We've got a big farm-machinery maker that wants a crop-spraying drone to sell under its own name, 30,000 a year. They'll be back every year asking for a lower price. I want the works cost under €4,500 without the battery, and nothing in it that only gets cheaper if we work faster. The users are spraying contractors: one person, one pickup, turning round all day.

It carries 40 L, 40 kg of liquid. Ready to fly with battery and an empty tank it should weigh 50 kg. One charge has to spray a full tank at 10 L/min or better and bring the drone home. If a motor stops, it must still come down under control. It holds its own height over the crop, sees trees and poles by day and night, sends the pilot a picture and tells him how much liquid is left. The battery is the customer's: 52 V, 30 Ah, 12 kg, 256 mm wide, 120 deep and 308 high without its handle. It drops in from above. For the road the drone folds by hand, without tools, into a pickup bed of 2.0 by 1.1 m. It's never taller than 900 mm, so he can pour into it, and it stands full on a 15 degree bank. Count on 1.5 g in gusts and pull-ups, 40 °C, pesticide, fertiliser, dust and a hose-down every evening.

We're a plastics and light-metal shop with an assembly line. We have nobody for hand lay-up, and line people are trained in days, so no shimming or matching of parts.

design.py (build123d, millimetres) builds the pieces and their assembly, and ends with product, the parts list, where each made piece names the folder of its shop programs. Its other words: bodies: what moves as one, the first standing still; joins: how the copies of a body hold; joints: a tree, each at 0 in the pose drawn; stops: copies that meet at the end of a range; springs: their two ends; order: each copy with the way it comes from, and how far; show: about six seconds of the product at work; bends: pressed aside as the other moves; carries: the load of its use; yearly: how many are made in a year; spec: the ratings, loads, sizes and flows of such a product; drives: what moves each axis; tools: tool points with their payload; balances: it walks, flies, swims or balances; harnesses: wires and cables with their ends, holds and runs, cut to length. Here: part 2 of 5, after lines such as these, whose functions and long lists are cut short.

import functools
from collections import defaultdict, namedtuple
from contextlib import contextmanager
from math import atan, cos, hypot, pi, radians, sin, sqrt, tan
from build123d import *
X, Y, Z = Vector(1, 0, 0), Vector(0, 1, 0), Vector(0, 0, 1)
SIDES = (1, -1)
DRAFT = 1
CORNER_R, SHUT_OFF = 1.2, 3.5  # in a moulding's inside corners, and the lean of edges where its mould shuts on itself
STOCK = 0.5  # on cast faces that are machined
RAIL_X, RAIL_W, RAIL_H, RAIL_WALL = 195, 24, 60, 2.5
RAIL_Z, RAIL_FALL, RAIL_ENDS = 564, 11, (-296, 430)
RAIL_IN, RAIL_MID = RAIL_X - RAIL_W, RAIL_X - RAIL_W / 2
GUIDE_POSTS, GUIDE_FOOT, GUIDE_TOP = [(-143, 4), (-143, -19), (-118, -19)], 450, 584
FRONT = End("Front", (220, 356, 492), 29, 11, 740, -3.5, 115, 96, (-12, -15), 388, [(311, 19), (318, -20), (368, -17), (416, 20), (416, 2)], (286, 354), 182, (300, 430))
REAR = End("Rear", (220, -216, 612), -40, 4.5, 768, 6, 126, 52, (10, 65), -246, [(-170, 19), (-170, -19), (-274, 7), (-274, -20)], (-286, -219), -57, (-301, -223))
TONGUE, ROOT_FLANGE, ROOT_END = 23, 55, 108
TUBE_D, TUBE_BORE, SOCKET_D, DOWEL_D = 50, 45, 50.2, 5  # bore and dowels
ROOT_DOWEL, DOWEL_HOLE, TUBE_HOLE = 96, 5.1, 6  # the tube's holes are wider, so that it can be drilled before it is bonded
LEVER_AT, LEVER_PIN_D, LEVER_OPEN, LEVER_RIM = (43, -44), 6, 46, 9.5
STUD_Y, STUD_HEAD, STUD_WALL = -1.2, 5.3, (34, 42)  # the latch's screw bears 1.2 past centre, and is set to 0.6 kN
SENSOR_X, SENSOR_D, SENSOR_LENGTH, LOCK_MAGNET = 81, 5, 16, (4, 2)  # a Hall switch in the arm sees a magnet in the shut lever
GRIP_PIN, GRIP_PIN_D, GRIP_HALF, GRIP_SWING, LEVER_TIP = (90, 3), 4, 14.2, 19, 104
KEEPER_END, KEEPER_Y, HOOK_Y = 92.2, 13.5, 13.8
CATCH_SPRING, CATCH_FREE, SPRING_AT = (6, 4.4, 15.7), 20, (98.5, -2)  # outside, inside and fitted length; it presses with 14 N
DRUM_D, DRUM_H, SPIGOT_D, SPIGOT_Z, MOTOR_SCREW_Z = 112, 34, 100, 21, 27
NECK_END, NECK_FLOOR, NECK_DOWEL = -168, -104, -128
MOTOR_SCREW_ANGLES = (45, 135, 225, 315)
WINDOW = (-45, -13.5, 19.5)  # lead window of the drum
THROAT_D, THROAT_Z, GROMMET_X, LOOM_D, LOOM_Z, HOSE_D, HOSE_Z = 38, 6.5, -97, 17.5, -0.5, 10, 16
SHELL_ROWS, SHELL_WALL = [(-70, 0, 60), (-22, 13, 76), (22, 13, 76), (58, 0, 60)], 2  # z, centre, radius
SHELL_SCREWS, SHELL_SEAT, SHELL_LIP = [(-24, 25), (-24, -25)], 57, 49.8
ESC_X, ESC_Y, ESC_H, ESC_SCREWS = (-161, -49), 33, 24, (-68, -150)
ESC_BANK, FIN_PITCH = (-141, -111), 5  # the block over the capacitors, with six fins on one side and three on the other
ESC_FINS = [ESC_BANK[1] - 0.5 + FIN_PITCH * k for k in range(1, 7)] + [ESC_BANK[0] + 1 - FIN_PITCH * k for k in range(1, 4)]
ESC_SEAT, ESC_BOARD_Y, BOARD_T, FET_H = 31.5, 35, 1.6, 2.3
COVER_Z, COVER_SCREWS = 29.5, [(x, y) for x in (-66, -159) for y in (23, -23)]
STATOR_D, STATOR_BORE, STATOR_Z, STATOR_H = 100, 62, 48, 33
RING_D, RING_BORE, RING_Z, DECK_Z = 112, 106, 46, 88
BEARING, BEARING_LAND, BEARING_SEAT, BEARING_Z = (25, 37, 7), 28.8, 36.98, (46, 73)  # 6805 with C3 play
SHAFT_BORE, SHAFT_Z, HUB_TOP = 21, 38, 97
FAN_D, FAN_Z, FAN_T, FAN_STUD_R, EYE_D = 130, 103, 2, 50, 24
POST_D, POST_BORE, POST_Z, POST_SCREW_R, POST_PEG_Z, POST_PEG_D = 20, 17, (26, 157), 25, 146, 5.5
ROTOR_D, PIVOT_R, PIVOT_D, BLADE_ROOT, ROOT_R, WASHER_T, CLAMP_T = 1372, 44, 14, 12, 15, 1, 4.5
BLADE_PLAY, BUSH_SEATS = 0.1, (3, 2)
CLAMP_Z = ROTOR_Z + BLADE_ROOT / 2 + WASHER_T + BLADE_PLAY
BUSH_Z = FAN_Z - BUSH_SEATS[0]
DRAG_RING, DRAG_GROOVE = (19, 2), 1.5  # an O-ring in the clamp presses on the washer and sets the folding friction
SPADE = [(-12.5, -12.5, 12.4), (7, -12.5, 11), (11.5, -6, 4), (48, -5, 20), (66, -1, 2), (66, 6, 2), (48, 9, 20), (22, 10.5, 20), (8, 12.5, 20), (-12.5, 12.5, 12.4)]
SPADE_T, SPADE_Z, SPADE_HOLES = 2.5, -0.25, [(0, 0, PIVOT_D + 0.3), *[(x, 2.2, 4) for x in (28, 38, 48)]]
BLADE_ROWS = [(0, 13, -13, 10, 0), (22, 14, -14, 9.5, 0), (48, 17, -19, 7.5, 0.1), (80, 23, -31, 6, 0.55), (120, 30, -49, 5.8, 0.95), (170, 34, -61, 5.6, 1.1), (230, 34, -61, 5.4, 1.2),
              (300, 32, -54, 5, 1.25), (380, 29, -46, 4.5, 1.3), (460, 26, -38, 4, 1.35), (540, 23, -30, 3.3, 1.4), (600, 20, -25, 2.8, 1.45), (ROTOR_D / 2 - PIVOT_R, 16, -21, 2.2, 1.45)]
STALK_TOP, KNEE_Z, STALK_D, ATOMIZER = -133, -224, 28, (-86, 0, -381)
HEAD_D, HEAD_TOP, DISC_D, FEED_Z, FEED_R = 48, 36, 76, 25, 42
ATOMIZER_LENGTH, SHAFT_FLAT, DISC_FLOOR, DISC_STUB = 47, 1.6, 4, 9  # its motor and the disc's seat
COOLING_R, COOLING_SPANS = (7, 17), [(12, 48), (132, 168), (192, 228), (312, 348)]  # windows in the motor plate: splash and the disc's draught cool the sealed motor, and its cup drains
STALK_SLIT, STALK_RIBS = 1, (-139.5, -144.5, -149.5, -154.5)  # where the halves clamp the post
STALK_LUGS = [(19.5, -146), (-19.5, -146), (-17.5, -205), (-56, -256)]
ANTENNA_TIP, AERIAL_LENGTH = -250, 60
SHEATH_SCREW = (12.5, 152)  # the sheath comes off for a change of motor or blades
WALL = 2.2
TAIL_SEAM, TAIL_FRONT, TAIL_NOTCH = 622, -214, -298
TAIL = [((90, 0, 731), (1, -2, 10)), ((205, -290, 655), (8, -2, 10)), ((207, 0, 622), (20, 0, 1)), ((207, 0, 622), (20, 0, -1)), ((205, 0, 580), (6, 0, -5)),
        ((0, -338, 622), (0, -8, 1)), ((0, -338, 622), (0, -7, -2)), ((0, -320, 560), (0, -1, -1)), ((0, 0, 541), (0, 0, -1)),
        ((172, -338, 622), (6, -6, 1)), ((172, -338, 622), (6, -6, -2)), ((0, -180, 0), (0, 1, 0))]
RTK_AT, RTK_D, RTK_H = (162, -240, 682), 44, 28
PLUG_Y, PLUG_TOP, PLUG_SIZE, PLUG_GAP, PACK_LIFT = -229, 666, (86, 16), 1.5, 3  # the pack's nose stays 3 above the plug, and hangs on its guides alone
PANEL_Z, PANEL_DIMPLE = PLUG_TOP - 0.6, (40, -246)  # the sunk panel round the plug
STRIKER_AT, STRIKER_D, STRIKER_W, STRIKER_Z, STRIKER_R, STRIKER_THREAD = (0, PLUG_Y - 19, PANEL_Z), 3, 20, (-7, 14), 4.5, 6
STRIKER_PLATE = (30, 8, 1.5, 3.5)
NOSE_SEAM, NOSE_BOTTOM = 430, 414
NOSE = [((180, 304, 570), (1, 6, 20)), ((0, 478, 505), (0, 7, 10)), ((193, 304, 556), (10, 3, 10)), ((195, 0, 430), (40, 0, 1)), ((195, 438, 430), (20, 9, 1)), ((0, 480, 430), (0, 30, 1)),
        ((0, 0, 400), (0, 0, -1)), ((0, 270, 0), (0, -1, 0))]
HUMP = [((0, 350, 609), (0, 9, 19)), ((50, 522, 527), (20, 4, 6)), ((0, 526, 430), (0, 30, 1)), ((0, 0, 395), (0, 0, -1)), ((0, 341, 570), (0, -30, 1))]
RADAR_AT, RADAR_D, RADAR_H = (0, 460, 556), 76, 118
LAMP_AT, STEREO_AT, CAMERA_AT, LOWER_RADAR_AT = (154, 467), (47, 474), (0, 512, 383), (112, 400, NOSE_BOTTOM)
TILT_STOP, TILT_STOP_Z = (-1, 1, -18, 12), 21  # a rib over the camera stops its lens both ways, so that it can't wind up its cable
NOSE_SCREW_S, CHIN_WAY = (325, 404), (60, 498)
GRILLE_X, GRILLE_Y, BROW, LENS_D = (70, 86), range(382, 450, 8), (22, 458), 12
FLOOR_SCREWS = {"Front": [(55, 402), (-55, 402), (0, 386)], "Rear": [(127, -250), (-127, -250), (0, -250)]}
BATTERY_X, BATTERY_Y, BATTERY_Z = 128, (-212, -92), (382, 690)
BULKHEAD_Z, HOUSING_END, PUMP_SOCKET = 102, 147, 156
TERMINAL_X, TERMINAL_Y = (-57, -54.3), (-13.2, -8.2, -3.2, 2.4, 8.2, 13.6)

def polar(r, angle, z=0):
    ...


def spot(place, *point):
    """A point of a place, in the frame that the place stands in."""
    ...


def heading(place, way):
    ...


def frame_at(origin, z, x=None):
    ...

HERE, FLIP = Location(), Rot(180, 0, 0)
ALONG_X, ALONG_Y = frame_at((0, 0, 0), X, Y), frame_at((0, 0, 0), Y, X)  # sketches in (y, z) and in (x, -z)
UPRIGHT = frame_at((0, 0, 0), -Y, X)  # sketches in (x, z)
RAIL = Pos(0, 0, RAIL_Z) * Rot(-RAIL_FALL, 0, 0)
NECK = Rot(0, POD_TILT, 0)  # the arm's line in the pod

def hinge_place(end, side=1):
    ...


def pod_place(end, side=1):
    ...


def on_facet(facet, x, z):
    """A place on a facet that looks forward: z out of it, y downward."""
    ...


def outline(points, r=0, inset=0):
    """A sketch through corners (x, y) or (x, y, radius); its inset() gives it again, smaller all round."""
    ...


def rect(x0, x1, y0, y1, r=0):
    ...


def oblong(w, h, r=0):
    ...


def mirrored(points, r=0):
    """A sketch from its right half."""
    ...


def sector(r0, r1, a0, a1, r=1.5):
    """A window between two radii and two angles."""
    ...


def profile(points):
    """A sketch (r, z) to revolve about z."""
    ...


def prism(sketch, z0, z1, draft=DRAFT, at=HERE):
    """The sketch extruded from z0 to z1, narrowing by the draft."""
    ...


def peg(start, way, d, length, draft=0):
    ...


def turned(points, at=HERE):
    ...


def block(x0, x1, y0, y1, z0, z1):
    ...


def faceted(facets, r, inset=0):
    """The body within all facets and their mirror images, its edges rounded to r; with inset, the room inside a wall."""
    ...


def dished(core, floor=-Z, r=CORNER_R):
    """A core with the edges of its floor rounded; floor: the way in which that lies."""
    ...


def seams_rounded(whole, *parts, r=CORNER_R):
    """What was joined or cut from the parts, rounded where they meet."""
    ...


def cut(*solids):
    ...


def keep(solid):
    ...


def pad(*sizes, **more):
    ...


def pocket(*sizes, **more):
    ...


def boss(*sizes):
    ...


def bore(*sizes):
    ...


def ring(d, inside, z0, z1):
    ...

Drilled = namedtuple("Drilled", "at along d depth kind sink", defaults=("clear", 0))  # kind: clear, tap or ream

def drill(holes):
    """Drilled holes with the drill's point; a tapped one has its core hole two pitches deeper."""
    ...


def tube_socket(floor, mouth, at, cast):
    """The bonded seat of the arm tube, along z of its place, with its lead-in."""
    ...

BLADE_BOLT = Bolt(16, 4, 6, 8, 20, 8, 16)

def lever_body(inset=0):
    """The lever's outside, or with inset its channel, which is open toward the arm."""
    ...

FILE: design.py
def lever_holes():
    holes = [Drilled((0, 0, 24), -Z, LEVER_PIN_D, 50, "ream"), Drilled((STUD_WALL[0] - 0.5, STUD_Y, 0), X, 8, 11, "tap"), Drilled((*GRIP_PIN, 11), -Z, GRIP_PIN_D, 24)]
    return holes + [Drilled((SENSOR_X - LEVER_AT[0], LEVER_RIM, 0), -Y, LOCK_MAGNET[0] + 0.1, LOCK_MAGNET[1] + 0.2)]


def spring_pocket():
    return peg((*SPRING_AT, 0), Y, CATCH_SPRING[0] + 0.4, 12, -1.5)


def make_latch_lever(cast=False):
    with BuildPart() as p:
        add(lever_body())
        cut(lever_body(3) - prism(rect(STUD_WALL[0] - 0.3, STUD_WALL[1] + 0.3, -30, 30), -20, LEVER_RIM + 2, DRAFT, ALONG_Y))
        cut(spring_pocket())
        if not cast:
            drill(lever_holes())
    return p.part


GRIP_EDGE = [(82, 8), (92.6, 16.5), (109, 16.5, 4), (113, 7, 3), (123, 6, 20), (138, 8.5, 20), (152, 3)]  # toward the tube
GRIP_BACK = [(150.5, -7, 3), (138, -2, 14), (122, -3, 14), (108, -7.5, 8), (85, -10), (82.3, -5)]


def grip_tunnel():
    """The room for the lever's tip and the keeper. Its roof begins with the hook; its floor stops on the lever's back."""
    hook, tip = GRIP_PIN[0], LEVER_TIP - 0.5
    side = [(50, -13), (tip, -5), (tip + 6.5, -4.25, 1.5), (tip + 6.5, 6.2, 1.5), (tip + 3.5, HOOK_Y - 0.2, 1.5), (hook, HOOK_Y), (hook, 18), (50, 19)]
    room = (prism(outline(side), -20, 20, 0) & prism(outline([(50, -12), (115, -11.2), (115, 11.2), (50, 12)]), -20, 30, 0, ALONG_Y)).solid()
    flanks = room.faces().sort_by(Axis.Z)
    return room.fillet(0.8, (flanks[0].edges() + flanks[-1].edges()).filter_by(lambda edge: edge.center().X > 51 and edge.center().Y < HOOK_Y))


def finger_pocket():
    floor = outline([(110, 12), (110, -4), (122, -0.3, 10), (138, 0.7, 16), (152, -4.5), (152, 12)])
    room = (prism(floor, -20, 20, 0) & prism(outline([(113.7, -11.5, 1.8), (148.7, -11.5), (148.7, 11.5), (113.7, 11.5, 1.8)], 6), 12, -10, DRAFT, ALONG_Y)).solid()
    return room.fillet(CORNER_R, room.edges().filter_by_position(Axis.Y, -5, 1))


def grip_holes():
    return [Drilled((*GRIP_PIN, GRIP_HALF), -Z, GRIP_PIN_D + 0.2, 2 * GRIP_HALF + 1)]


def make_latch_grip(cast=False):
    """The finger piece is the latch's safety catch: it rides over the keeper as the lever shuts."""
    with BuildPart() as p:
        pad(outline(GRIP_EDGE + GRIP_BACK), -20, 20, 0)
        keep(prism(rect(60, 152.5, -GRIP_HALF, GRIP_HALF, 9), 17, -15, DRAFT, ALONG_Y))
        cut(grip_tunnel(), finger_pocket())
        if not cast:
            drill(grip_holes())
    return p.part


def make_grip_pin():
    r = GRIP_PIN_D / 2
    with BuildPart() as p:
        revolve(profile([(0, -28), (r - 0.4, -28), (r, -27), (r, 0), (3.5, 0), (3.5, 2, 1.8), (0, 2)]))
    return p.part


def make_arm_tube(end, side):
    """Bought carbon tube, in the hinge's frame; glue fills the play round its dowels."""
    neck = hinge_place(end, side).inverse() * pod_place(end, side) * NECK
    with BuildPart() as p:
        add(turned([(TUBE_BORE / 2, ROOT_FLANGE), (TUBE_D / 2, ROOT_FLANGE), (TUBE_D / 2, end.length + NECK_FLOOR), (TUBE_BORE / 2, end.length + NECK_FLOOR)], ALONG_X * Rot(0, 0, 45)))
        bore((ROOT_DOWEL, -30, 0), Y, TUBE_HOLE, 60)
        bore((SENSOR_X, -30, 0), Y, TUBE_HOLE, 10)
        cut(neck * peg((NECK_DOWEL, 0, -30), Z, TUBE_HOLE, 60))
        if end is REAR:
            pocket(hose_slot(), -side * 15, -side * 30, 0)
    return p.part


def hose_slot(inset=0):
    """The hose enters a rear arm from below"""
    return rect(ROOT_END + 6, ROOT_END + 46, -7, 7, 6.9).inset(inset)


def make_slot_edging():
    """Bought rubber channel that keeps the hose off the cut carbon"""
    with BuildPart() as p:
        add(turned([(TUBE_BORE / 2 - 1, ROOT_END), (TUBE_D / 2 + 1, ROOT_END), (TUBE_D / 2 + 1, 170), (TUBE_BORE / 2 - 1, 170)], ALONG_X))
        keep(prism(hose_slot(-2.5), 15, 30, 0))
        cut(turned([(TUBE_BORE / 2, ROOT_END), (TUBE_D / 2, ROOT_END), (TUBE_D / 2, 170), (TUBE_BORE / 2, 170)], ALONG_X) - prism(hose_slot(), 15, 30, 0))
        pocket(hose_slot(1), 15, 30, 0)
    return p.part


# ---- Pod

def drum_radius(z):
    return DRUM_D / 2 - abs(z) * tan(radians(DRAFT))


def mount_holes():
    holes = [Drilled(polar(drum_radius(MOTOR_SCREW_Z) + 0.1, a, k * MOTOR_SCREW_Z), -polar(1, a), 5.5, 8, "clear", 11.2) for a in MOTOR_SCREW_ANGLES for k in SIDES]
    holes += [Drilled(spot(NECK, x, y, COVER_Z), heading(NECK, -Z), 3, 6, "tap") for x, y in COVER_SCREWS]
    for k in SIDES:
        holes += [Drilled((x, k * SHELL_SEAT, z), -Y * k, 3, 6, "tap") for x, z in SHELL_SCREWS] + [Drilled(spot(NECK, x, k * ESC_SEAT, 0), -Y * k, 4, 11, "tap") for x in ESC_SCREWS]
        holes.append(Drilled(spot(NECK, NECK_DOWEL, 0, k * 29), heading(NECK, -Z * k), DOWEL_HOLE, 8))
    return holes


def mount_window(side):
    return prism(rect(WINDOW[0], WINDOW[1], -WINDOW[2], WINDOW[2], 5), side * 60, side * 27, 1.5, ALONG_Y)


def mount_throat():
    return peg((NECK_FLOOR - 6, 0, THROAT_Z), X, THROAT_D, 75, 0.6)


def neck_core():
    """The cored hole from which the tube's seat is bored; it draws square to the drum."""
    return peg((NECK_END - 4, 0, 9.3), X, 45.4, NECK_FLOOR - NECK_END + 2, 0.6)


def make_motor_mount(cast=False):
    """A drum that takes a motor's spigot at each end, on a neck for the arm tube"""
    r, seat, step = DRUM_D / 2, SPIGOT_D / 2, SPIGOT_Z - 1
    half = [(drum_radius(DRUM_H), DRUM_H), (seat + 0.6, DRUM_H), (seat, DRUM_H - 0.6), (seat, step), (seat - 0.65, step)]
    if cast:
        half = [half[0], (seat - 0.4, DRUM_H)]
    with BuildPart() as p:
        add(turned([(0, NECK_END), (28, NECK_END), (28, NECK_FLOOR + 2), (24, NECK_FLOOR + 7), (24, -40), (0, -40)], NECK * ALONG_X))
        add([NECK * peg((x, -ESC_SEAT, 0), Y, 10, 2 * ESC_SEAT) for x in ESC_SCREWS] + [NECK * peg((x, y, 0), Z, 10, COVER_Z, 3.5) for x, y in COVER_SCREWS])
        add([peg((x, k * 42, z), Y * k, 9, SHELL_SEAT - 42, 2) for x, z in SHELL_SCREWS for k in SIDES])
        bore((0, 0, -50), Z, DRUM_D - 6, 100)
        revolve(profile([(r, 0), *half, (seat - 1, 0), *[(x, -z) for x, z in half[::-1]]]))
        cut(neck_core() if cast else tube_socket(NECK_FLOOR, NECK_END, NECK * ALONG_X, cast))
        add([prism(rect(r - 3, r + 0.3, -7, 7, 1), 0, k * 8, 0.6) for k in SIDES])  # the gate's pad
        cut(mount_throat())
        cut(*[mount_window(side) for side in SIDES])
        if not cast:
            drill(mount_holes())
    return p.part


def make_pod_grommet():
    """Shuts the throat, and grips loom and hose; z along the arm, y up"""
    r, holes = THROAT_D / 2 + 0.3, [(LOOM_Z - THROAT_Z, LOOM_D), (HOSE_Z - THROAT_Z, HOSE_D)]
    with BuildPart() as p:
        revolve(profile([(0, -3), (r, -3), (r - 0.08, 3), (r - 2, 3), (r - 2.2, -1), (0, -1)]))
        add([peg((0, y, -2), Z, d + 3.6, 5, DRAFT) for y, d in holes])
        cut(*[peg((0, y, -3), Z, d, 6, -0.6) for y, d in holes])
    return p.part


def pod_body(inset=0):
    rows = [(z + bool(inset) * 0.5 * (k == 3) - bool(inset) * 0.5 * (k == 0), x, r - inset) for k, (z, x, r) in enumerate(SHELL_ROWS)]
    return Solid.make_loft([Wire.make_circle(r, Plane((x, 0, z), x_dir=-Y, z_dir=Z)) for z, x, r in rows], ruled=True)


def shell_wells():
    return [peg((x, 75, z), -Y, 8, 75 - SHELL_SEAT - 2, 1.5) for x, z in SHELL_SCREWS]


def shell_lip():
    """It runs on to the controller's end, and hides the plugs there."""
    end = [spot(NECK, ESC_X[1] + 0.5, 0, z) for z in (18, -21)]
    return outline([*[(q.X, -q.Z, 1) for q in end], *[(-40.2, -q.Z) for q in end[::-1]]])


def make_pod_shell():
    """The half on the pod's +y side."""
    with BuildPart() as p:
        add(pod_body())
        cut(pod_body(SHELL_WALL).cut(*[peg((x, 75, z), -Y, 12, 75 - SHELL_SEAT, 1.5) for x, z in SHELL_SCREWS]))
        keep(block(-100, 100, 0, 100, -100, 100))
        cut(*shell_wells())
        cut(*[peg((x, SHELL_SEAT - 1, z), Y, 3.4, 4) for x, z in SHELL_SCREWS])
        pocket(rect(-90, -42, -38, 28, 5), -1, 70, DRAFT, ALONG_Y)
        pad(shell_lip(), SHELL_LIP, SHELL_LIP + SHELL_WALL, DRAFT, ALONG_Y)
    return p.part


# The speed controller: x along the arm, y down, z out from the arm's axis

def esc_body(inset=0):
    x0, x1, h, rim = ESC_X[0] + inset, ESC_X[1] - inset, ESC_H - inset, ESC_Y - bool(inset)
    tub = prism(rect(x0, x1, -h, h, 4 - inset), rim, 43 - inset, 2)
    return tub + [prism(rect(ESC_BANK[0] + inset, ESC_BANK[1] - inset, 1 - h, h - 1, 3.5 - inset), 39, 60 - inset, 2), prism(rect(-76 + inset, x1 - 1, 1 - h, h - 1, 3.5 - inset), 39, 50 - inset, 2)]


def esc_columns():
    return [peg((x, 0, top), -Z, 9, top - ESC_BOARD_Y - BOARD_T, 2) for x, top in zip(ESC_SCREWS, (49, 42))]


def esc_wells():
    return [peg((x, 0, 61), -Z, 8.6, 19, 1.5) for x in ESC_SCREWS[1:]]


def esc_holes():
    return [Drilled((x, 0, ESC_BOARD_Y + BOARD_T), Z, 4.5, 15) for x in ESC_SCREWS] + [Drilled((ESC_X[0], 12, 38.5), X, 4, 3)]


def make_esc_case(cast=False):
    with BuildPart() as p:
        add(esc_body())
        cut(esc_body(2))
        crest = prism(outline([(-23.5, 42), (23.5, 42), (23, 53), (17, 60), (-17, 60), (-23, 53)]), -170, -60, 0, ALONG_X)
        add([prism(rect(x - 1.3, x + 1.3, -30, 30), 42, 61, 2) & crest for x in ESC_FINS])
        add(esc_columns())
        cut(*esc_wells())
        pocket(rect(ESC_X[1] - 6, ESC_X[1] + 4, -16.6, 16.6), ESC_Y - 1, 47, 2)
        if not cast:
            drill(esc_holes())
    return p.part


def make_esc_lid():
    with BuildPart() as p:
        pad(rect(*ESC_X, -ESC_H, ESC_H, 4), ESC_SEAT, ESC_Y, 0)
        pad(rect(ESC_X[0] + 2.3, ESC_X[1] - 8, 2.3 - ESC_H, ESC_H - 2.3, 2), ESC_Y, ESC_Y + 1, 3)
        pocket(rect(ESC_X[0] + 3.5, ESC_X[1] - 9.2, 3.5 - ESC_H, ESC_H - 3.5, 1), ESC_Y + 1, ESC_Y, 3)
        add([peg((x, 0, ESC_Y), Z, 8, ESC_BOARD_Y - ESC_Y, 2) for x in ESC_SCREWS])
        cut(*[peg((x, 0, ESC_SEAT), Z, 4.5, 4) for x in ESC_SCREWS])
    return p.part


ESC_BOARD = (ESC_X[0] + 3, ESC_X[1] - 3, -21, 21)


def make_board(x0, x1, y0, y1, holes, d, thick=BOARD_T):
    with BuildPart() as p:
        pad(rect(x0, x1, y0, y1, 2), 0, thick, 0)
        with Locations(*holes):
            Hole(d / 2)
    return p.part


def make_esc_board():
    with BuildPart() as p:
        add(make_board(*ESC_BOARD, [(x, 0) for x in ESC_SCREWS], 4.3))
        with Locations(*[(x, y) for x in TERMINAL_X for y in TERMINAL_Y[:5]]):
            Hole(1)
    return p.part


def make_gap_pad():
    """Leads the bridge's heat into the finned case"""
    with BuildPart() as p:
        pad(rect(-103, -77, -19, 19), ESC_BOARD_Y + BOARD_T + FET_H - 0.3, 41, 0)
    return p.part


def make_esc_terminal():
    """Bought sealed feed-through with sockets for supply, phases and signals."""
    with BuildPart() as p:
        pad(rect(ESC_X[1] - 12, ESC_X[1], -16, 16, 1), ESC_BOARD_Y + BOARD_T, 46.8, 0)
        pad(rect(ESC_X[1] - 2.7, ESC_X[1], -16, 16, 1), ESC_Y + 0.2, ESC_BOARD_Y + BOARD_T, 0)
    return p.part


def lens_outline(inset=0):
    return outline([(-22, 33.5), (22, 33.5), (22, 52), (16, 58), (-16, 58), (-22, 52)], 3, inset)


def make_esc_lens():
    """Cap over the position lamp; z toward the hinge."""
    with BuildPart() as p:
        pad(lens_outline(), 0, 9, 4)
        cut(dished(prism(lens_outline(1.5), 0, 7.5, 4), Z, 0.8))
    return p.part


def make_esc_cover():
    with BuildPart() as p:
        pad(rect(NECK_END - 1, -30, -38, 38, 4), ESC_H + 0.3, COVER_Z + 2, 12)
        pad(rect(-130, -120, 36.5, 38.1), ESC_H + 0.3, ESC_H + 1.8)  # the gate's pad
        cut(dished(prism(rect(NECK_END - 9, -20, -36, 36, 3), ESC_H, COVER_Z, 12), Z))
        bore((-2, 0, COVER_Z + 3), -Z, 2 * 58.5, 10, 2)
        pocket(rect(-47, -20, -50, 50), COVER_Z + 3, ESC_H - 1, 2)
        cut(*[prism(rect(x - 3.5, x + 3.5, y - 7, y + 7, 3.4), COVER_Z - 1, COVER_Z + 3, 0) for x in (-78, -90, -102) for y in (22, -22)])
        with Locations(*COVER_SCREWS):
            Hole(1.7)
    return p.part


# ---- Motor

def base_holes():
    return [Drilled(polar(SPIGOT_D / 2, a, MOTOR_SCREW_Z), -polar(1, a), 5, 10, "tap") for a in MOTOR_SCREW_ANGLES] + [Drilled(polar(POST_SCREW_R, a, DRUM_H), Z, 3, 7, "tap") for a in (0, 120, 240)]


BASE_DECK, BASE_TOP, BASE_RIM = DRUM_H + 3, BEARING_Z[1] + BEARING[2], 55
SPIGOT_R = SPIGOT_D / 2 - 0.03


def make_motor_base(cast=False):
    """Spigot, vented deck, stator seat and bearing tower"""
    seat, low, high, stator = BEARING_SEAT / 2, BEARING_Z[0] + BEARING[2], BEARING_Z[1], STATOR_BORE / 2 - 0.03
    inside = [(seat + 0.5, BASE_TOP), (seat, BASE_TOP - 0.5), (seat, high), (17, high), (16.6, low), (seat, low), (seat, DRUM_H + 0.5), (seat + 0.5, DRUM_H)]
    spigot = [(SPIGOT_R - 0.6, SPIGOT_Z), (SPIGOT_R, SPIGOT_Z + 0.6), (SPIGOT_R, DRUM_H), (BASE_RIM, DRUM_H)]
    tower = [(32.5, STATOR_Z), (stator, STATOR_Z), (stator, BASE_TOP - 0.6), (stator - 0.6, BASE_TOP)]
    if cast:
        inside = [(seat - 0.4, BASE_TOP), (seat - 0.7, high + STOCK), (17, high + STOCK), (16.6, low - STOCK), (seat - 0.9, low - STOCK), (seat - 0.4, DRUM_H)]
        spigot = [(SPIGOT_R + 0.4, SPIGOT_Z), (SPIGOT_R + 0.7, DRUM_H - STOCK), (BASE_RIM + STOCK, DRUM_H - STOCK), (BASE_RIM + STOCK, DRUM_H)]
        tower = [(32.5, STATOR_Z + STOCK), (stator + 0.8, STATOR_Z + STOCK), (stator + 0.3, BASE_TOP)]
    with BuildPart() as p:
        revolve(profile([*inside, (46.5, DRUM_H), (47, SPIGOT_Z), *spigot, (BASE_RIM + 0.3 * cast, BASE_DECK), (32.8, BASE_DECK), *tower, (29, BASE_TOP), (28.2, BASE_DECK), (22, BASE_DECK), (21.2, BASE_TOP)]))
        add([prism(rect(20, 30, -1.7, 1.7), BASE_DECK - 1, 70, DRAFT, Rot(0, 0, a)) for a in (60, 180, 300)] + [peg(polar(POST_SCREW_R, a, BASE_DECK - 1), Z, 9.5, 10, 2) for a in (0, 120, 240)])
        add([prism(rect(42, 49, -5.5, 5.5, 2), DRUM_H + 1, SPIGOT_Z, 2, Rot(0, 0, a)) for a in MOTOR_SCREW_ANGLES])
        cut(*[prism(sector(34.2, 46.2, a - 25, a + 25, 4), BASE_DECK + 0.2, DRUM_H - 0.2, 3) for a in (0, 90, 180, 270)])
        if not cast:
            drill(base_holes())
    return p.part


def make_stator():
    """Bought wound stator, 100 x 33, 36 slots."""
    top = STATOR_Z + STATOR_H
    with BuildPart() as p:
        ring(STATOR_D, STATOR_BORE, STATOR_Z, top)
        with Locations((0, 0, STATOR_Z + STATOR_H / 2)), PolarLocations(STATOR_D / 2, 36):
            Box(4, 2, STATOR_H, mode=Mode.SUBTRACT)
        revolve(profile([(35, STATOR_Z), (37, STATOR_Z - 5), (45, STATOR_Z - 5), (47, STATOR_Z), (47, top), (45, top + 5), (37, top + 5), (35, top)]))
    return p.part


def make_magnet_ring():
    """Bought steel ring with its magnets; the air gap is 0.5."""
    with BuildPart() as p:
        ring(RING_D, RING_BORE, RING_Z, DECK_Z)
        ring(RING_BORE, STATOR_D + 1, STATOR_Z, STATOR_Z + STATOR_H)
    return p.part


def bell_holes():
    return [Drilled((k * PIVOT_R, 0, BUSH_Z), -Z, 8, BUSH_Z - DECK_Z + 3, "tap") for k in SIDES]


FAN_STUDS = (60, 120, 240, 300)
BELL_LIP, BELL_SEAT = DECK_Z - 5, RING_BORE / 2 - 0.02


def make_motor_bell(cast=False):
    """The rotor's end: hub, vented deck, fan vanes and the bosses of the blade bolts."""
    r, deck = BEARING[0] / 2, DECK_Z + 3
    hub = [(r + 0.4, HUB_TOP), (r, HUB_TOP - 0.4), (r, BASE_TOP), (BEARING_LAND / 2, BASE_TOP)]
    lip = [(BELL_SEAT - 0.5, BELL_LIP), (BELL_SEAT, BELL_LIP + 0.5), (BELL_SEAT, DECK_Z), (RING_D / 2, DECK_Z)]
    if cast:
        hub = [(r + 0.4, HUB_TOP), (r - 0.4, HUB_TOP - 0.8), (r - 0.7, DECK_Z), (r - 0.4, BASE_TOP - STOCK), (BEARING_LAND / 2 - 0.2, BASE_TOP - STOCK)]
        lip = [(BELL_SEAT + 0.4, BELL_LIP), (BELL_SEAT + 0.6, DECK_Z - STOCK), (RING_D / 2 + STOCK, DECK_Z - STOCK), (RING_D / 2 + STOCK, DECK_Z)]
    with BuildPart() as p:
        revolve(profile([*hub, (17.5, DECK_Z), (50, DECK_Z), (50.3, BELL_LIP), *lip, (RING_D / 2 + 0.3 * cast, deck), (17, deck), (16.6, HUB_TOP)]))
        cut(*[prism(sector(20, 33, a + 12, a + 48, 2.5), deck + 0.2, DECK_Z - 0.2, 3) for a in range(0, 360, 60)])
        add([prism(rect(15.5 if a % 60 == 0 else 37, 55.3, -1.7, 1.7, 1), deck - 1, FAN_Z, 1.5, Rot(0, 0, a)) for a in range(0, 360, 30)])
        add([peg((k * PIVOT_R, 0, deck - 1), Z, 21, FAN_Z - deck + 1, 1.5) for k in SIDES])
        add([peg(polar(FAN_STUD_R, a, FAN_Z), Z, 2.6, FAN_T, 3) for a in FAN_STUDS])
        if cast:
            cut(*[peg((k * PIVOT_R, 0, FAN_Z), -Z, 6.2, FAN_Z - DECK_Z, 2) for k in SIDES])
        else:
            cut(*[peg((k * PIVOT_R, 0, BUSH_Z), Z, PIVOT_D, BUSH_SEATS[0]) for k in SIDES])
            drill(bell_holes())
    return p.part


SHAFT_PRESS, SHAFT_SEAT, SHAFT_RELIEF, COLLAR_D, SHAFT_TOP = 25.05, 24.98, (44.5, 47), 30, 102.5  # the inner rings slide on, and the nut clamps them
SPACER = (28.5, 25.1, BEARING_Z[1] - BEARING_Z[0] - BEARING[2])  # between the inner rings
STEADY, STEADY_SEAT, STEADY_RELIEF = (20, 27, 4), 26.98, 25  # 6704, steadies the post in the lower motor's shaft
STEADY_Z, POST_GROUND = SHAFT_TOP - STEADY[2], 19.96


def make_motor_shaft():
    """Hollow, with M25 x 1 for the lock nut"""
    hole, r, seat, (low, high) = SHAFT_BORE / 2, BEARING[0] / 2, SHAFT_SEAT / 2, SHAFT_RELIEF
    outside = [(r - 0.7, SHAFT_Z), (r, SHAFT_Z + 0.7), (r, low), (r - 0.7, low), (r - 0.7, high), (seat, high), (seat, BASE_TOP), (SHAFT_PRESS / 2, BASE_TOP + 0.6), (SHAFT_PRESS / 2, HUB_TOP),
               (COLLAR_D / 2, HUB_TOP), (COLLAR_D / 2, SHAFT_TOP)]
    steady = [(STEADY_SEAT / 2 + 0.3, SHAFT_TOP), (STEADY_SEAT / 2, SHAFT_TOP - 0.3), (STEADY_SEAT / 2, STEADY_Z), (STEADY_RELIEF / 2, STEADY_Z), (STEADY_RELIEF / 2, STEADY_Z - 0.5), (hole, STEADY_Z - 0.5)]
    with BuildPart() as p:
        revolve(profile([(hole, SHAFT_Z), *outside, *steady]))
    return p.part


def make_ring(d, inside, height):
    with BuildPart() as p:
        ring(d, inside, 0, height)
    return p.part


def make_shaft_nut():
    with BuildPart() as p:
        ring(32, BEARING[0], 0, 5.4)
        ring(BEARING_LAND, BEARING[0], 5.4, 6)
        with PolarLocations(16, 4):
            Box(3, 4, 14, mode=Mode.SUBTRACT)
    return p.part


FAN_HOLES = [(0, 0, EYE_D)] + [(k * PIVOT_R, 0, PIVOT_D + 0.2) for k in SIDES] + [(*tuple(polar(FAN_STUD_R, a))[:2], 3) for a in FAN_STUDS]


def make_fan_disc():
    with BuildPart() as p:
        boss((0, 0, 0), Z, FAN_D, FAN_T)
        cut(*[peg((x, y, 0), Z, d, FAN_T) for x, y, d in FAN_HOLES])
    return p.part


def make_blade_clamp(cast=False):
    """It ties both bushes, so that the blades' pulls cancel. z = 0 is the face over the blades' washers."""
    drop, (inside, cord) = CLAMP_Z - FAN_Z - FAN_T, DRAG_RING
    groove = [(inside / 2 + 0.15, 0), (inside / 2 + cord + 0.8, 0), (inside / 2 + cord + 0.6, DRAG_GROOVE), (inside / 2 + 0.2, DRAG_GROOVE)]  # it stretches the O-ring, which so stays in
    with BuildPart() as p:
        pad(mirrored([(14, -28, 25), (26, -14.5, 12), (PIVOT_R + 15, -14.5, 14), (PIVOT_R + 15, 14.5, 14), (26, 14.5, 12), (14, 28, 25)]), 0, CLAMP_T, 1.5)
        revolve(profile([(23.6, 0), (27, 0), (26.7, -drop), (24.2, -drop)]))
        add([turned([(8.3, CLAMP_T), (12, CLAMP_T), (10.5, CLAMP_T + 2.5), (8.5, CLAMP_T + 2.5)], Pos(k * PIVOT_R, 0, 0)) for k in SIDES])
        bore((0, 0, 0), Z, EYE_D, CLAMP_T + 0.1, -2)
        for k in SIDES:
            cut(turned(groove, Pos(k * PIVOT_R, 0, 0)))
            bore((k * PIVOT_R, 0, 0), Z, BLADE_BOLT.d + 0.4, CLAMP_T + 0.1, -2)
            if not cast:
                bore((k * PIVOT_R, 0, 0), Z, PIVOT_D, BUSH_SEATS[1])
    return p.part


def make_hub_cap():
    with BuildPart() as p:
        revolve(profile([(0, 5), (19.5, 5, 2), (20, 0), (18.2, 0), (18, 3), (EYE_D / 2 + 0.35, 3), (EYE_D / 2 + 0.05, -CLAMP_T), (EYE_D / 2 + 0.55, -CLAMP_T),
                         (EYE_D / 2 + 0.5, -5.1), (EYE_D / 2 - 0.3, -7), (EYE_D / 2 - 1.5, -7), (EYE_D / 2 - 1.7, 3), (0, 3)]))
    return p.part


def blade_chords(pitch):
    """Each row's place (y along its chord), its edges and its thickness."""
    return [(Pos(x, 0, 0) * Rot(share * atan(pitch / (2 * pi * (x + PIVOT_R))) * 180 / pi, 0, 0), lead, trail, thick) for x, lead, trail, thick, share in BLADE_ROWS]


def aerofoil(at, lead, trail, thick):
    """A cambered section with a land of 0.9 at both edges; at the root it is symmetric."""
    land, camber = 0.45, 0.65 * min(at.position.X / 120, 1)
    shape = [(0, 0), (0.04, 0.46), (0.14, 0.83), (0.32, 1), (0.55, 0.85), (0.78, 0.5), (1, 0)]
    upper, lower = ([spot(at, 0, lead + (trail - lead) * c, k * (land + (thick / 2 - land) * t * (1 + k * camber))) for c, t in shape] for k in SIDES)
    steps = [0, 0.1, 0.24, 0.42, 0.62, 0.81, 1]
    return Face(Wire([Edge.make_spline(upper, parameters=steps), Edge.make_line(upper[-1], lower[-1]), Edge.make_spline(lower, parameters=steps), Edge.make_line(lower[0], upper[0])]))


def make_root_plate():
    with BuildPart() as p:
        pad(outline(SPADE), SPADE_Z, SPADE_Z + SPADE_T, 0)
        for x, y, d in SPADE_HOLES:
            bore((x, y, SPADE_Z), Z, d, SPADE_T)
    return p.part


@functools.cache
def make_blade(pitch, with_plate=False):
    """For a rotor that turns anticlockwise, seen from above."""
    half = BLADE_ROOT / 2
    with BuildPart() as p:
        loft([aerofoil(*row) for row in blade_chords(pitch)])
        add(turned([(0, -half), (ROOT_R - 0.15, -half), (ROOT_R, 0), (ROOT_R - 0.15, half), (0, half)], Rot(0, 0, 180)))
        pocket(outline([(-20, -7), (0.35 - ROOT_R, -7), (0.27 - ROOT_R, 0), (0.35 - ROOT_R, 7), (-20, 7)]), -8, 8, 0, UPRIGHT)  # the gate's flat
        bore((0, 0, -half), Z, PIVOT_D + 0.3, BLADE_ROOT)
        if not with_plate:
            cut(make_root_plate())
    return p.part


# ---- Stalk, atomizer and antenna

def post_holes():
    """For a stalk's pegs, and for a sheath's screws."""
    return [Drilled((0, POST_D / 2, POST_PEG_Z), -Y, POST_PEG_D, POST_D + 1), Drilled((POST_D / 2, 0, SHEATH_SCREW[1]), -X, 2.3, POST_D + 1)]


def make_post():
    """The fixed tube through the lower motor's shaft"""
    with BuildPart() as p:
        ring(POST_GROUND, POST_BORE, *POST_Z)
        drill(post_holes())
    return p.part


def make_post_flange():
    seat, top = POST_D / 2 + 0.05, POST_Z[0]
    with BuildPart() as p:
        revolve(profile([(POST_BORE / 2, top), (seat, top), (seat + 0.1, DRUM_H + 3), (12.5, DRUM_H + 3), (12.6, DRUM_H), (16.8, DRUM_H), (16.9, DRUM_H + 2), (18.3, DRUM_H + 2), (18.4, DRUM_H), (30, DRUM_H),
                         (29.9, DRUM_H - 2.5), (13, DRUM_H - 2.5, 1), (12.6, top - 2.5), (10.5, top - 2.5)]))
        with PolarLocations(POST_SCREW_R, 3):
            Hole(1.7)
    return p.part


def sheath_holes():
    return [Drilled((k * SHEATH_SCREW[0], 0, -SHEATH_SCREW[1]), -X * k, 3, 4) for k in SIDES]


def make_antenna_sheath(cast=False):
    seat, floor = POST_D / 2 + 0.05, -POST_Z[1]
    with BuildPart() as p:
        revolve(profile([(seat + 0.25, STALK_TOP), (13, STALK_TOP), (12.2, floor - 2, 3), (9, floor - 14, 20), (6, ANTENNA_TIP, 4), (0, ANTENNA_TIP), (0, ANTENNA_TIP + 2), (4.1, ANTENNA_TIP + 2, 2),
                         (7, floor - 13, 20), (9, floor), (seat, floor)]))
        if not cast:
            drill(sheath_holes())
    return p.part

def make_aerial():
    """Bought; its foam collar wedges it in the sheath"""
    with BuildPart() as p:
        revolve(profile([(0, 0), (2, 0), (2, 20), (4.87, 20), (5.62, 40), (2, 40), (2, AERIAL_LENGTH), (0, AERIAL_LENGTH)]))
    return p.part


def stalk_body(inset=0):
    """Collar, cranked tube and motor housing; with inset, the room in them."""
    x, _, z = ATOMIZER
    over = bool(inset)
    line = Wire.make_polygon([(0, 0, -180), (0, 0, KNEE_Z), (x + 6, 0, z + 76)], close=False)
    line = line.fillet_2d(30, [line.vertices().sort_by(Axis.Z)[1]])
    tube = Solid.sweep(Face(Wire.make_circle(STALK_D / 2 - inset, Plane((0, 0, -180), x_dir=-Y, z_dir=-Z))), line)
    collar = turned([(0, STALK_TOP + 1.5 - inset), (17.5 - inset, STALK_TOP - 1.2 - inset), (17.5 - inset, -190), (12 - inset, -200), (0, -200)], Rot(0, 0, -90))
    housing = turned([(0, HEAD_TOP - over), (HEAD_D / 2 - inset, HEAD_TOP - over), (HEAD_D / 2 - inset, 98 - inset, 18 - inset), (0, 98 - inset)], Pos(x, 0, z) * Rot(0, 0, -90))
    return tube + [collar, housing]


def hose_window():
    return prism(outline([(-20, 250), (-54, 284), (-40, 302), (-8, 268)], 5), -1, 7, 3, ALONG_Y)


def stalk_slit():
    return block(-30, 30, -1, STALK_SLIT / 2, STALK_TOP + 10, -POST_Z[1] - 20)


def make_stalk(side):
    """The halves clamp the post, each with a peg in it. Side 1 takes the screws' heads, side -1 their threads."""
    x, _, z = ATOMIZER
    with BuildPart() as p:
        add(stalk_body())
        add([peg((lx, 0, lz), Y, 9, 4 if side > 0 else 8, DRAFT) for lx, lz in STALK_LUGS])
        ribs = [turned([(8, -1), (17, -1.6), (17, 1.6), (8, 1)], Pos(0, 0, level) * Rot(0, 0, -90)) for level in STALK_RIBS]
        room = (stalk_body(WALL) - ribs).solid()
        cut(room.fillet(0.7, room.edges().filter_by(GeomType.CIRCLE).filter_by_position(Axis.Z, STALK_RIBS[-1] - 2, STALK_TOP).filter_by(lambda edge: edge.radius > 10)))
        bore((x, 0, z + HEAD_TOP), Z, HEAD_D - 2 * WALL + 1.2, 1, 45)  # clears the round at the root of the head's spigot
        keep(block(-150, 50, 0, 50, -400, -100))
        bore((0, 0, STALK_TOP + 2), -Z, POST_GROUND - 0.06, 30)
        boss((0, 16, -POST_PEG_Z), -Y, POST_PEG_D, 16 - POST_BORE / 2, 0.6)
        cut(*[peg((lx, 0, lz), Y, 3.2 if side > 0 else 2.3, 9) for lx, lz in STALK_LUGS], peg((x, 15, z + HEAD_TOP + 6), Y, 3.2, 12))
        if side > 0:
            cut(*[peg((lx, 20, lz), -Y, 6.6, 16, DRAFT) for lx, lz in STALK_LUGS])
        cut(hose_window(), stalk_slit())
        if side < 0:
            mirror(about=Plane.XZ, mode=Mode.REPLACE)
    return p.part


def head_holes():
    return [Drilled((27, 0, FEED_Z), -X, 10, 8, "tap")] + [Drilled((0, k * 22, HEAD_TOP + 6), -Y * k, 2.3, 8) for k in SIDES]


def cooling_windows():
    return [prism(sector(*COOLING_R, *span, CORNER_R), HEAD_TOP - 3, HEAD_TOP, 2) for span in COOLING_SPANS]


def make_atomizer_head(cast=False):
    """Skirt, feed chamber and motor plate; z from the disc's underside."""
    r, top = HEAD_D / 2, HEAD_TOP
    with BuildPart() as p:
        revolve(profile([(0, 9), (DISC_D / 2 + 1, 9), (DISC_D / 2 + 0.97, 12), (r + 0.4, 17, 3), (r, top), (r - WALL, top, 0.6), (r - WALL - 0.15, top + 12), (18.6, top + 12), (18.3, top, 0.8), (0, top)]))
        pad(rect(15, 26.6, -8, 8, 2), 13, top - 2)
        add([prism(rect(-3, 3, k * 14.3, k * 20, 1), top - 1, top + 12, 0.6) for k in SIDES])
        add([prism(rect(k * 14.3, k * 20, -1.2, 1.2, 1), top - 1, top + 12, 0.6) for k in SIDES])  # stiffen the spokes between the windows
        cut(turned([(0, 8), (DISC_D / 2 - 1.3, 8), (DISC_D / 2 - 1.5, 10.3, CORNER_R), (r - 1.9, 15.3, 4), (r - 2.3, top - 2.5, CORNER_R), (0, top - 2.5)]))
        boss((0, 0, top - 2), -Z, 9, 15, DRAFT)  # keeps the liquid off the shaft
        bore((0, 0, top), -Z, 5.6, 20, 0.6)
        cut(*[peg((0, k * 9.5, top), -Z, 3.4, 3) for k in SIDES], *cooling_windows())
        if not cast:
            drill(head_holes())
    return p.part


def make_small_motor(d, length, screws):
    """Bought sealed motor with its driver; the face with the shaft is z = 0."""
    with BuildPart() as p:
        revolve(profile([(2.1, 0), (d / 2, 0), (d / 2, length, 2), (0, length), (0, length - 4), (2.1, length - 4)]))
        cut(*[peg((0, k * screws / 2, 0), Z, 3, 6) for k in SIDES])
    return p.part


def make_pump_motor():
    """Its M8 socket stands on a neck that reaches out through the guard"""
    with BuildPart() as p:
        add(make_small_motor(36, 30, 25))
        boss((0, 0, 30), Z, 10, PUMP_SOCKET - BULKHEAD_Z - 32.5)
    return p.part


def make_small_shaft(out, inside, stub=0):
    """The moving part of a bought motor: a 4 mm shaft with a flat, and an M3 stub if it takes a nut."""
    with BuildPart() as p:
        boss((0, 0, -out), Z, 4, out + inside)
        cut(block(SHAFT_FLAT, 3, -3, 3, -out, min(-out + 13, -2)))
        if stub:
            boss((0, 0, -out), -Z, 3, stub)
    return p.part


def d_hole(z0, z1):
    return peg((0, 0, z0), Z, 4.04, z1 - z0) - block(SHAFT_FLAT + 0.02, 3, -3, 3, z0, z1)


def disc_holes():
    return [Drilled((0, 0, 0), Z, 3.1, DISC_FLOOR + 0.2)]


def make_spray_disc(cast=False):
    with BuildPart() as p:
        revolve(profile([(0, 0), (DISC_D / 2, 0), (DISC_D / 2 - 0.1, 1.8), (4.4, 1.8, 2), (4.1, 13.5), (0, 13.5)]))
        add([prism(rect(12 if a % 40 == 0 else 22, DISC_D / 2 - 1.5, 1.4, 2.6), 1, 4.5, 2, Rot(0, 0, a)) for a in range(0, 360, 20)])
        add([prism(rect(22.4, 24.1, -0.8, 0.8), 1, 5.8, 0.6, Rot(0, 0, a + 15)) for a in (0, 120, 240)])  # centre the cover
        cut(d_hole(DISC_FLOOR, 14))
        if not cast:
            drill(disc_holes())
    return p.part


def make_disc_cover():
    with BuildPart() as p:
        revolve(profile([(DISC_D / 2, 0), (DISC_D / 2 - 0.1, 1.5), (26, 1.5), (25.8, 4), (24.4, 4), (24.2, 0)]))
    return p.part


def make_elbow(thread, length, stand, rise, socket=0):
    """Bought push-in elbow for 10 mm polyurethane tube: its sealant-coated thread points to -z, the socket to +x."""
    with BuildPart() as p:
        boss((0, 0, -length), Z, thread, length + 2)
        pad(outline([tuple(polar(8, 60 * k + 30))[:2] for k in range(6)]), 1, 6, 0)
        boss((0, 0, 6), Z, 12, stand - 6)
        add(turned([(0, -7), (7.5, -7, 4), (7.5, rise - 3), (6.5, rise - 3), (6.5, rise), (0, rise)], frame_at((0, 0, stand), X, Z)))
        bore((0, 0, -length), Z, 7, stand + length)
        bore((-4, 0, stand), X, 8, rise + 4)
        if socket:
            bore((rise, 0, stand), -X, HOSE_D, socket)
    return p.part


# ---- Covers

def cover_wells(places, way, inset, depth=70):
    """Cones along z that end under the heads of screws; they open toward way."""
    grow = inset / cos(radians(14))
    return [peg(at.position - way * 6, way, 9 + 2 * grow, depth, -14).split(Plane(at).offset(WALL - inset), Keep.TOP) for at in places]


def floor_screws(end):
    return [RAIL * Pos(x, s, -RAIL_H / 2) * FLIP for x, s in FLOOR_SCREWS[end.name]]


def nose_screws():
    return [RAIL * Pos(side * (RAIL_MID - 4), s, RAIL_H / 2) for side in SIDES for s in NOSE_SCREW_S]


def screw_ways(places, d):
    return [peg(spot(at, 0, 0, WALL / 2) - Z * 2.4, Z, d, 4.8) for at in places]


@functools.cache
def tail_body(inset=0):
    """The tail with the trough between its shoulders; with inset, the room in it."""
    floor = outline([(-350, 623 - 1.15 * inset), (-274, PLUG_TOP - inset, 30 - inset), (-170, PLUG_TOP - inset), (-170, 720), (-350, 720)])
    along, across = prism(floor, -150, 150, 0, ALONG_X), prism(mirrored([(66 + 1.1 * inset, 610), (112 + 1.1 * inset, 725)]), 160, 360, 0, UPRIGHT)
    tail, trough, wells = faceted(TAIL, 7, inset), along & across, cover_wells(floor_screws(REAR), -Z, inset)
    x, y, z = RTK_AT
    plinths = [turned([(0, z - 24), (32 - inset, z - 24), (25.5 - inset, z - inset, 3 - inset), (0, z - inset)], Pos(side * x, y, 0) * Rot(0, 0, 90)) for side in SIDES]
    if inset:
        return seams_rounded(tail - trough, tail, trough) + plinths - wells
    tail -= seams_rounded(trough, along, across)
    return seams_rounded(tail + plinths, tail, *plinths) - [dished(well, Z) for well in wells]


def tail_notch(side):
    return prism(rect(side * 196, side * 230, TAIL_NOTCH, -170), TAIL_SEAM - 1, 652, SHUT_OFF)


def plug_outline(more=0):
    w, h = PLUG_SIZE
    return rect(-w / 2, w / 2, PLUG_Y - h / 2, PLUG_Y + h / 2, 7).inset(-more)


def tail_wall(inset=0):
    """Shuts the tail toward the battery, down to the rear frame, with an arch for each loom"""
    edge = [(200, 720), (194, 637.5), (RAIL_IN - 3, 637.5), (RAIL_IN - 6, 662, 10), (126, 662, 10), (123, 633.6)]
    section = [(TAIL_FRONT - 0.8 + inset, 630), (TAIL_FRONT - 3.2 + inset, 720), (-170, 720), (-170, 630)]
    return prism(mirrored(edge), 170, 230, 0, UPRIGHT) & prism(outline(section), -200, 200, 0, ALONG_X)


def make_tail_cover():
    with BuildPart() as p:
        add(tail_body())
        room = (tail_body(WALL) - tail_wall()).solid()
        cut(room.fillet(CORNER_R, new_edges(tail_body(WALL), tail_wall(), combined=room).filter_by_position(Axis.Y, -400, TAIL_FRONT)))
        keep(prism(rect(-250, 250, -400, TAIL_FRONT + 1), TAIL_SEAM, 720))
        for side in SIDES:
            cut(tail_notch(side))
            bore((side * RTK_AT[0], RTK_AT[1], RTK_AT[2] - 4), Z, 12.4, 5)
            bore(Vector(STRIKER_AT) + (side * STRIKER_W / 2, 0, 1), -Z, STRIKER_D + 0.4, 5)
            bore((side * PANEL_DIMPLE[0], PANEL_DIMPLE[1], PANEL_Z - 0.3), Z, 5, 2)
        pocket(mirrored([(70, TAIL_FRONT + 5), (55, -258, 8)]), PANEL_Z, PLUG_TOP + 1, 0)
        pocket(plug_outline(PLUG_GAP), PLUG_TOP - 4, PLUG_TOP + 1, 0)
        add([(peg(at, Z, 6.4, 30, -0.6) - peg(at, Z, 2.4, 30, 0.55)) & tail_body(WALL / 2) for at in tail_joints()])
    return p.part


def make_plug_seal():
    """Buttons into the tail cover, and grips the battery's plug."""
    under = PLUG_TOP - WALL
    with BuildPart() as p:
        pad(plug_outline(4.5), PANEL_Z, PANEL_Z + 1.5, 3)
        pad(plug_outline(PLUG_GAP), under, PANEL_Z, 0)
        pad(plug_outline(PLUG_GAP + 0.5), under, under - 2, 25)
        pocket(plug_outline(-0.25), under - 2, PANEL_Z + 1.5, 2)
    return p.part


def make_striker_plate():
    w, h, t, r = STRIKER_PLATE
    with BuildPart() as p:
        pad(oblong(w, h, r), 0, t, 0)
        with GridLocations(STRIKER_W, 0, 2, 1):
            Hole(STRIKER_D / 2 + 0.05)
    return p.part


def tail_joints():
    return [Vector(side * x, -311, 648) for side in SIDES for x in (108, 168)]


def tail_joint_wells(inset=0):
    return [peg(at - Z * (WALL - inset), -Z, 6.8 + 1.7 * inset, 110, -DRAFT) for at in tail_joints()]


def make_tail_pan():
    with BuildPart() as p:
        add(tail_body())
        room, wells = tail_body(WALL), tail_joint_wells(WALL)
        cut(seams_rounded(room - wells, room, *wells, r=0.8))
        keep(prism(mirrored([(250, -400), (250, TAIL_NOTCH), (151, TAIL_NOTCH, 6), (151, TAIL_FRONT)]), TAIL_SEAM, 530))
        pad(rect(-13, 13, -338, -336.5), TAIL_SEAM, TAIL_SEAM - 1.2)  # the gate's pad
        fillet([edge for foot in p.faces().filter_by(Plane.XY).sort_by(Axis.Z)[1].inner_wires() for edge in foot.edges()], CORNER_R)
        add([well.split(Plane.XY.offset(TAIL_SEAM), Keep.TOP) for well in wells])
        cut(*tail_joint_wells())
        cut(*[peg(at, -Z, 3.2, 3) for at in tail_joints()], *screw_ways(floor_screws(REAR), 4.8))
    return p.part


def make_rtk_antenna():
    with BuildPart() as p:
        revolve(profile([(0, -11), (6, -11), (6, 0), (RTK_D / 2, 0), (RTK_D / 2 - 1.5, RTK_H, 4), (0, RTK_H)]))
    return p.part


@functools.cache
def nose_body(inset=0):
    x, y, z = RADAR_AT
    nose, hump = faceted(NOSE, 9, inset), faceted(HUMP, 7, inset)
    top = [(43.5 - inset, z - inset, CORNER_R), (0, z - inset)] if inset else [(43, z + 4), (0, z + 4)]
    plinth = turned([(0, z - 40), (47 - inset, z - 40), *top], Pos(x, y, 0) * Rot(0, 0, -90))
    seat, wells = peg((x, y, z - inset), Z, RADAR_D + 2 + 2 * inset, 60, -4), cover_wells(nose_screws(), Z, inset, 60)
    if inset:
        return seams_rounded(nose - wells, nose, *wells, r=0.8) + seams_rounded(hump - seat, hump, seat) + plinth
    nose = seams_rounded(nose + hump, nose, hump)
    return seams_rounded(nose + plinth, nose, plinth) - [dished(seat, r=1), *map(dished, wells)]


def radar_screws():
    return [Pos(*RADAR_AT) * Pos(polar(26, a, -WALL)) * FLIP for a in (90, 210, 330)]


def lamp_place(side):
    return on_facet(NOSE[5], side * LAMP_AT[0], LAMP_AT[1])


STEREO_PLACE = on_facet(HUMP[2], 0, STEREO_AT[1])


def nose_holes():
    spots = [(lamp_place(side), 0, y, d) for side in SIDES for y, d in ((0, 8), (22, 3.4), (-22, 3.4))] + [(STEREO_PLACE, side * STEREO_AT[0], 0, LENS_D + 0.2) for side in SIDES]
    return [Drilled(spot(at, x, y, 0), heading(at, -Z), d, 4) for at, x, y, d in spots]


def nose_trim():
    return prism(rect(-250, 250, 293.5, 560), NOSE_SEAM, 640, SHUT_OFF)


def brow(more=0):
    """The pan rises into a notch of the cover, over the camera."""
    half, top = BROW[0] + more, BROW[1] + more
    return prism(mirrored([(half + 2, NOSE_SEAM - 1), (half - 1, top, 3)]), -540, -515, 0, UPRIGHT)


def nose_notch(side):
    top = [spot(RAIL, 0, s, RAIL_H / 2) for s in (250, RAIL_ENDS[1] + 8)]
    rail = prism(outline([*[(q.Y, q.Z) for q in top], (top[1].Y + (top[1].Z - 420) * tan(radians(SHUT_OFF)), 420), (top[0].Y, 420)]), side * 150, side * 240, 0, ALONG_X)
    return rail & prism(rect(side * 155, side * 235, 200, 500), 420, 600, SHUT_OFF)


def make_nose_cover(cast=False):
    with BuildPart() as p:
        add(nose_body())
        cut(nose_body(WALL))
        keep(nose_trim())
        for side in SIDES:
            cut(nose_notch(side))
        grille = [prism(rect(side * GRILLE_X[0], side * GRILLE_X[1], y, y + 5, 2), 500, 590, 0) for side in SIDES for y in GRILLE_Y]
        cut(Compound(grille) - faceted(NOSE, 9, 0.9))  # blind, so that the cover sheds water
        pocket(rect(-44, 44, 280, 327, 6), 560, 590, 0)  # round the load cell's tower, under the tank's shoulder
        cut(brow(0.3))
        cut(*screw_ways([at * Pos(0, 0, -WALL) for at in radar_screws()], 3.4), *screw_ways(nose_screws(), 3.8), peg(Vector(RADAR_AT) + Z, -Z, 16, 5))
        if not cast:
            drill(nose_holes())
    return p.part


def chin_body(inset=0):
    shape = mirrored([(168 - inset, 345 + inset), (168 - inset, 425 + inset), (194 - inset, 440 + inset / 2, 5 - inset), (176 - inset * 0.7, 480 - inset), (86 - inset, 480 - inset, 4 + inset), (77 - inset, 526 - inset)], 7 - inset)
    return prism(shape, NOSE_SEAM + 0.2 * bool(inset), NOSE_BOTTOM + inset, 8)


CAMERA_SCREWS = [(0, CAMERA_AT[1] - 32), (0, CAMERA_AT[1] - 48)]


def make_nose_pan():
    with BuildPart() as p:
        add(chin_body())
        cut(dished(chin_body(WALL)))
        add(brow() & prism(outline([(523.8, NOSE_SEAM), (526, NOSE_SEAM), (525.7, BROW[1]), (524.1, BROW[1])]), -30, 30, 0, ALONG_X))
        add([well & block(-200, 200, 350, 500, NOSE_BOTTOM + 1, 500) for well in cover_wells(floor_screws(FRONT), -Z, WALL)])
        cut(*[dished(well, Z) for well in cover_wells(floor_screws(FRONT), -Z, 0)])
        add([peg((x, y, NOSE_BOTTOM + 1), Z, 6.5, 10, DRAFT) for x, y in CAMERA_SCREWS])
        fillet([edge for foot in p.faces().filter_by_position(Axis.Z, NOSE_BOTTOM + 1, NOSE_BOTTOM + 3).sort_by(SortBy.AREA)[-1].inner_wires() for edge in foot.edges()], CORNER_R)
        cut(*[peg((x, y, NOSE_BOTTOM), Z, 2.25, 11, -0.55) for x, y in CAMERA_SCREWS], *screw_ways(floor_screws(FRONT), 4.8))
        cut(*[peg(Vector(LOWER_RADAR_AT) + X * x, Z, d, 3) for x, d in ((0, 12), (20, 3.4), (-20, 3.4))], *[peg((side * CHIN_WAY[0], CHIN_WAY[1], NOSE_BOTTOM), Z, 12, 3) for side in SIDES])
    return p.part


def make_radar():
    r = RADAR_D / 2
    with BuildPart() as p:
        revolve(profile([(0, 0), (r, 0), (r, 40), (r - 1, 40), (r - 1, 41), (r, 41), (r - 2, RADAR_H, 6), (0, RADAR_H)]))
        cut(*[peg(polar(26, a), Z, 3, 8) for a in (90, 210, 330)])
    return p.part


def make_lower_radar():
    with BuildPart() as p:
        pad(outline([(-30, 0), (30, 0), (30, -42), (-8, -50), (-30, -32)], 4), -30, 30, 0, ALONG_X)
        cut(*[peg((x, 0, 0), -Z, 3, 8) for x in (20, -20)])
    return p.part


def make_lamp():
    with BuildPart() as p:
        pad(oblong(28, 66, 6), 0, 9, 6)
        for y in (17, -17):
            cut(turned([(0, 7.5), (4, 7), (7, 5), (10, 9), (0, 9)], Pos(0, y, 0)))
        cut(*[peg((0, y, 0), Z, 3, 4.5) for y in (22, -22)])
    return p.part


def make_stereo_unit():
    with BuildPart() as p:
        pad(oblong(2 * STEREO_AT[0] + 18, 24, 5), -WALL, -WALL - 20, 0)
        for side in SIDES:
            add(turned([(0, -WALL), (LENS_D / 2, -WALL), (LENS_D / 2, 3), (5, 3), (4, 1.5), (0, 2)], Pos(side * STEREO_AT[0], 0, 0)))
    return p.part


def bracket_holes():
    return [Drilled((22.2, 0, 0), -X, 10.2, 5), Drilled((-23, 0, 0), X, 7, 5)]


def make_camera_bracket(cast=False):
    """About the tilt axis; the motor sits outside its right cheek."""
    top = NOSE_BOTTOM - CAMERA_AT[2]
    with BuildPart() as p:
        pad(rect(-23, 23, -56, 14, 4), top, top - 2.5, 2)
        for side in SIDES:
            add(prism(rect(side * 18.7, side * 22.3, -30, 30), top - 1, -16, 0.6) & prism(outline([(-26, top), (12, top), (11, -13, 8), (-12, -13, 8)]), -30, 30, 0, ALONG_X))
        pad(rect(*TILT_STOP, 0.8), top - 2, TILT_STOP_Z)
        cut(*[peg((x, y - CAMERA_AT[1], top), -Z, 3.2, 3) for x, y in CAMERA_SCREWS])
        if not cast:
            drill(bracket_holes())
    return p.part


def make_gimbal_motor():
    """Bought; a nut on its threaded nose holds it in the bracket's cheek."""
    with BuildPart() as p:
        revolve(profile([(2.1, -6), (5, -6), (5, 0), (12, 0), (12, 14, 2), (0, 14), (0, 10), (2.1, 10)]))
    return p.part


def make_camera():
    with BuildPart() as p:
        pad(oblong(32, 30, 6), -16, 15, 0, ALONG_X)
        add(turned([(0, 15), (11, 15), (11, 23), (8.5, 23), (7, 21), (0, 22)], ALONG_Y))
        cut(ALONG_X * d_hole(6, 15))
    return p.part


# ---- Supply and electronics

def make_battery():
    """Bought 14-cell pack with its handle, finned sides and the nose that holds its socket."""
    (y0, y1), (z0, z1) = BATTERY_Y, BATTERY_Z
    middle = (y0 + y1) / 2
    with BuildPart() as p:
        pad(rect(-BATTERY_X, BATTERY_X, y0, y1, 10), z0, z1, 0)
        chamfer(p.edges().group_by(Axis.Z)[-1], 8)
        pad(mirrored([(62, y0 + 12), (62, PLUG_Y - 12, 6), (46, PLUG_Y - 28, 6)]), PLUG_TOP + PACK_LIFT, z1 - 1, 3)
        pocket(rect(-41, 41, PLUG_Y - 5.2, PLUG_Y + 5.2), PLUG_TOP, PLUG_TOP + 21.5, 0)
        pocket(oblong(STRIKER_W + 9, 8), 0, STRIKER_Z[1] + 3, 0, Pos(*STRIKER_AT))
        cut(*[block(side * (BATTERY_X - 6), side * 140, middle - 2.4, middle + 2.4, z0, GUIDE_TOP) for side in SIDES])
        cut(*[block(x - 3, x + 3, y - 3, y + 3, z0 + 25, 530) for x in range(-98, 99, 14) for y in (y0, y1)])
        pad(mirrored([(92, z1 - 2), (50, z1 + 30, 110)]), -middle - 12, -middle + 12, 0, UPRIGHT)
        pocket(mirrored([(80, z1), (47, z1 + 24, 104)]), -middle - 13, -middle + 13, 0, UPRIGHT)
        boss((0, middle - 34, z1), Z, 14, 1.5)
    return p.part
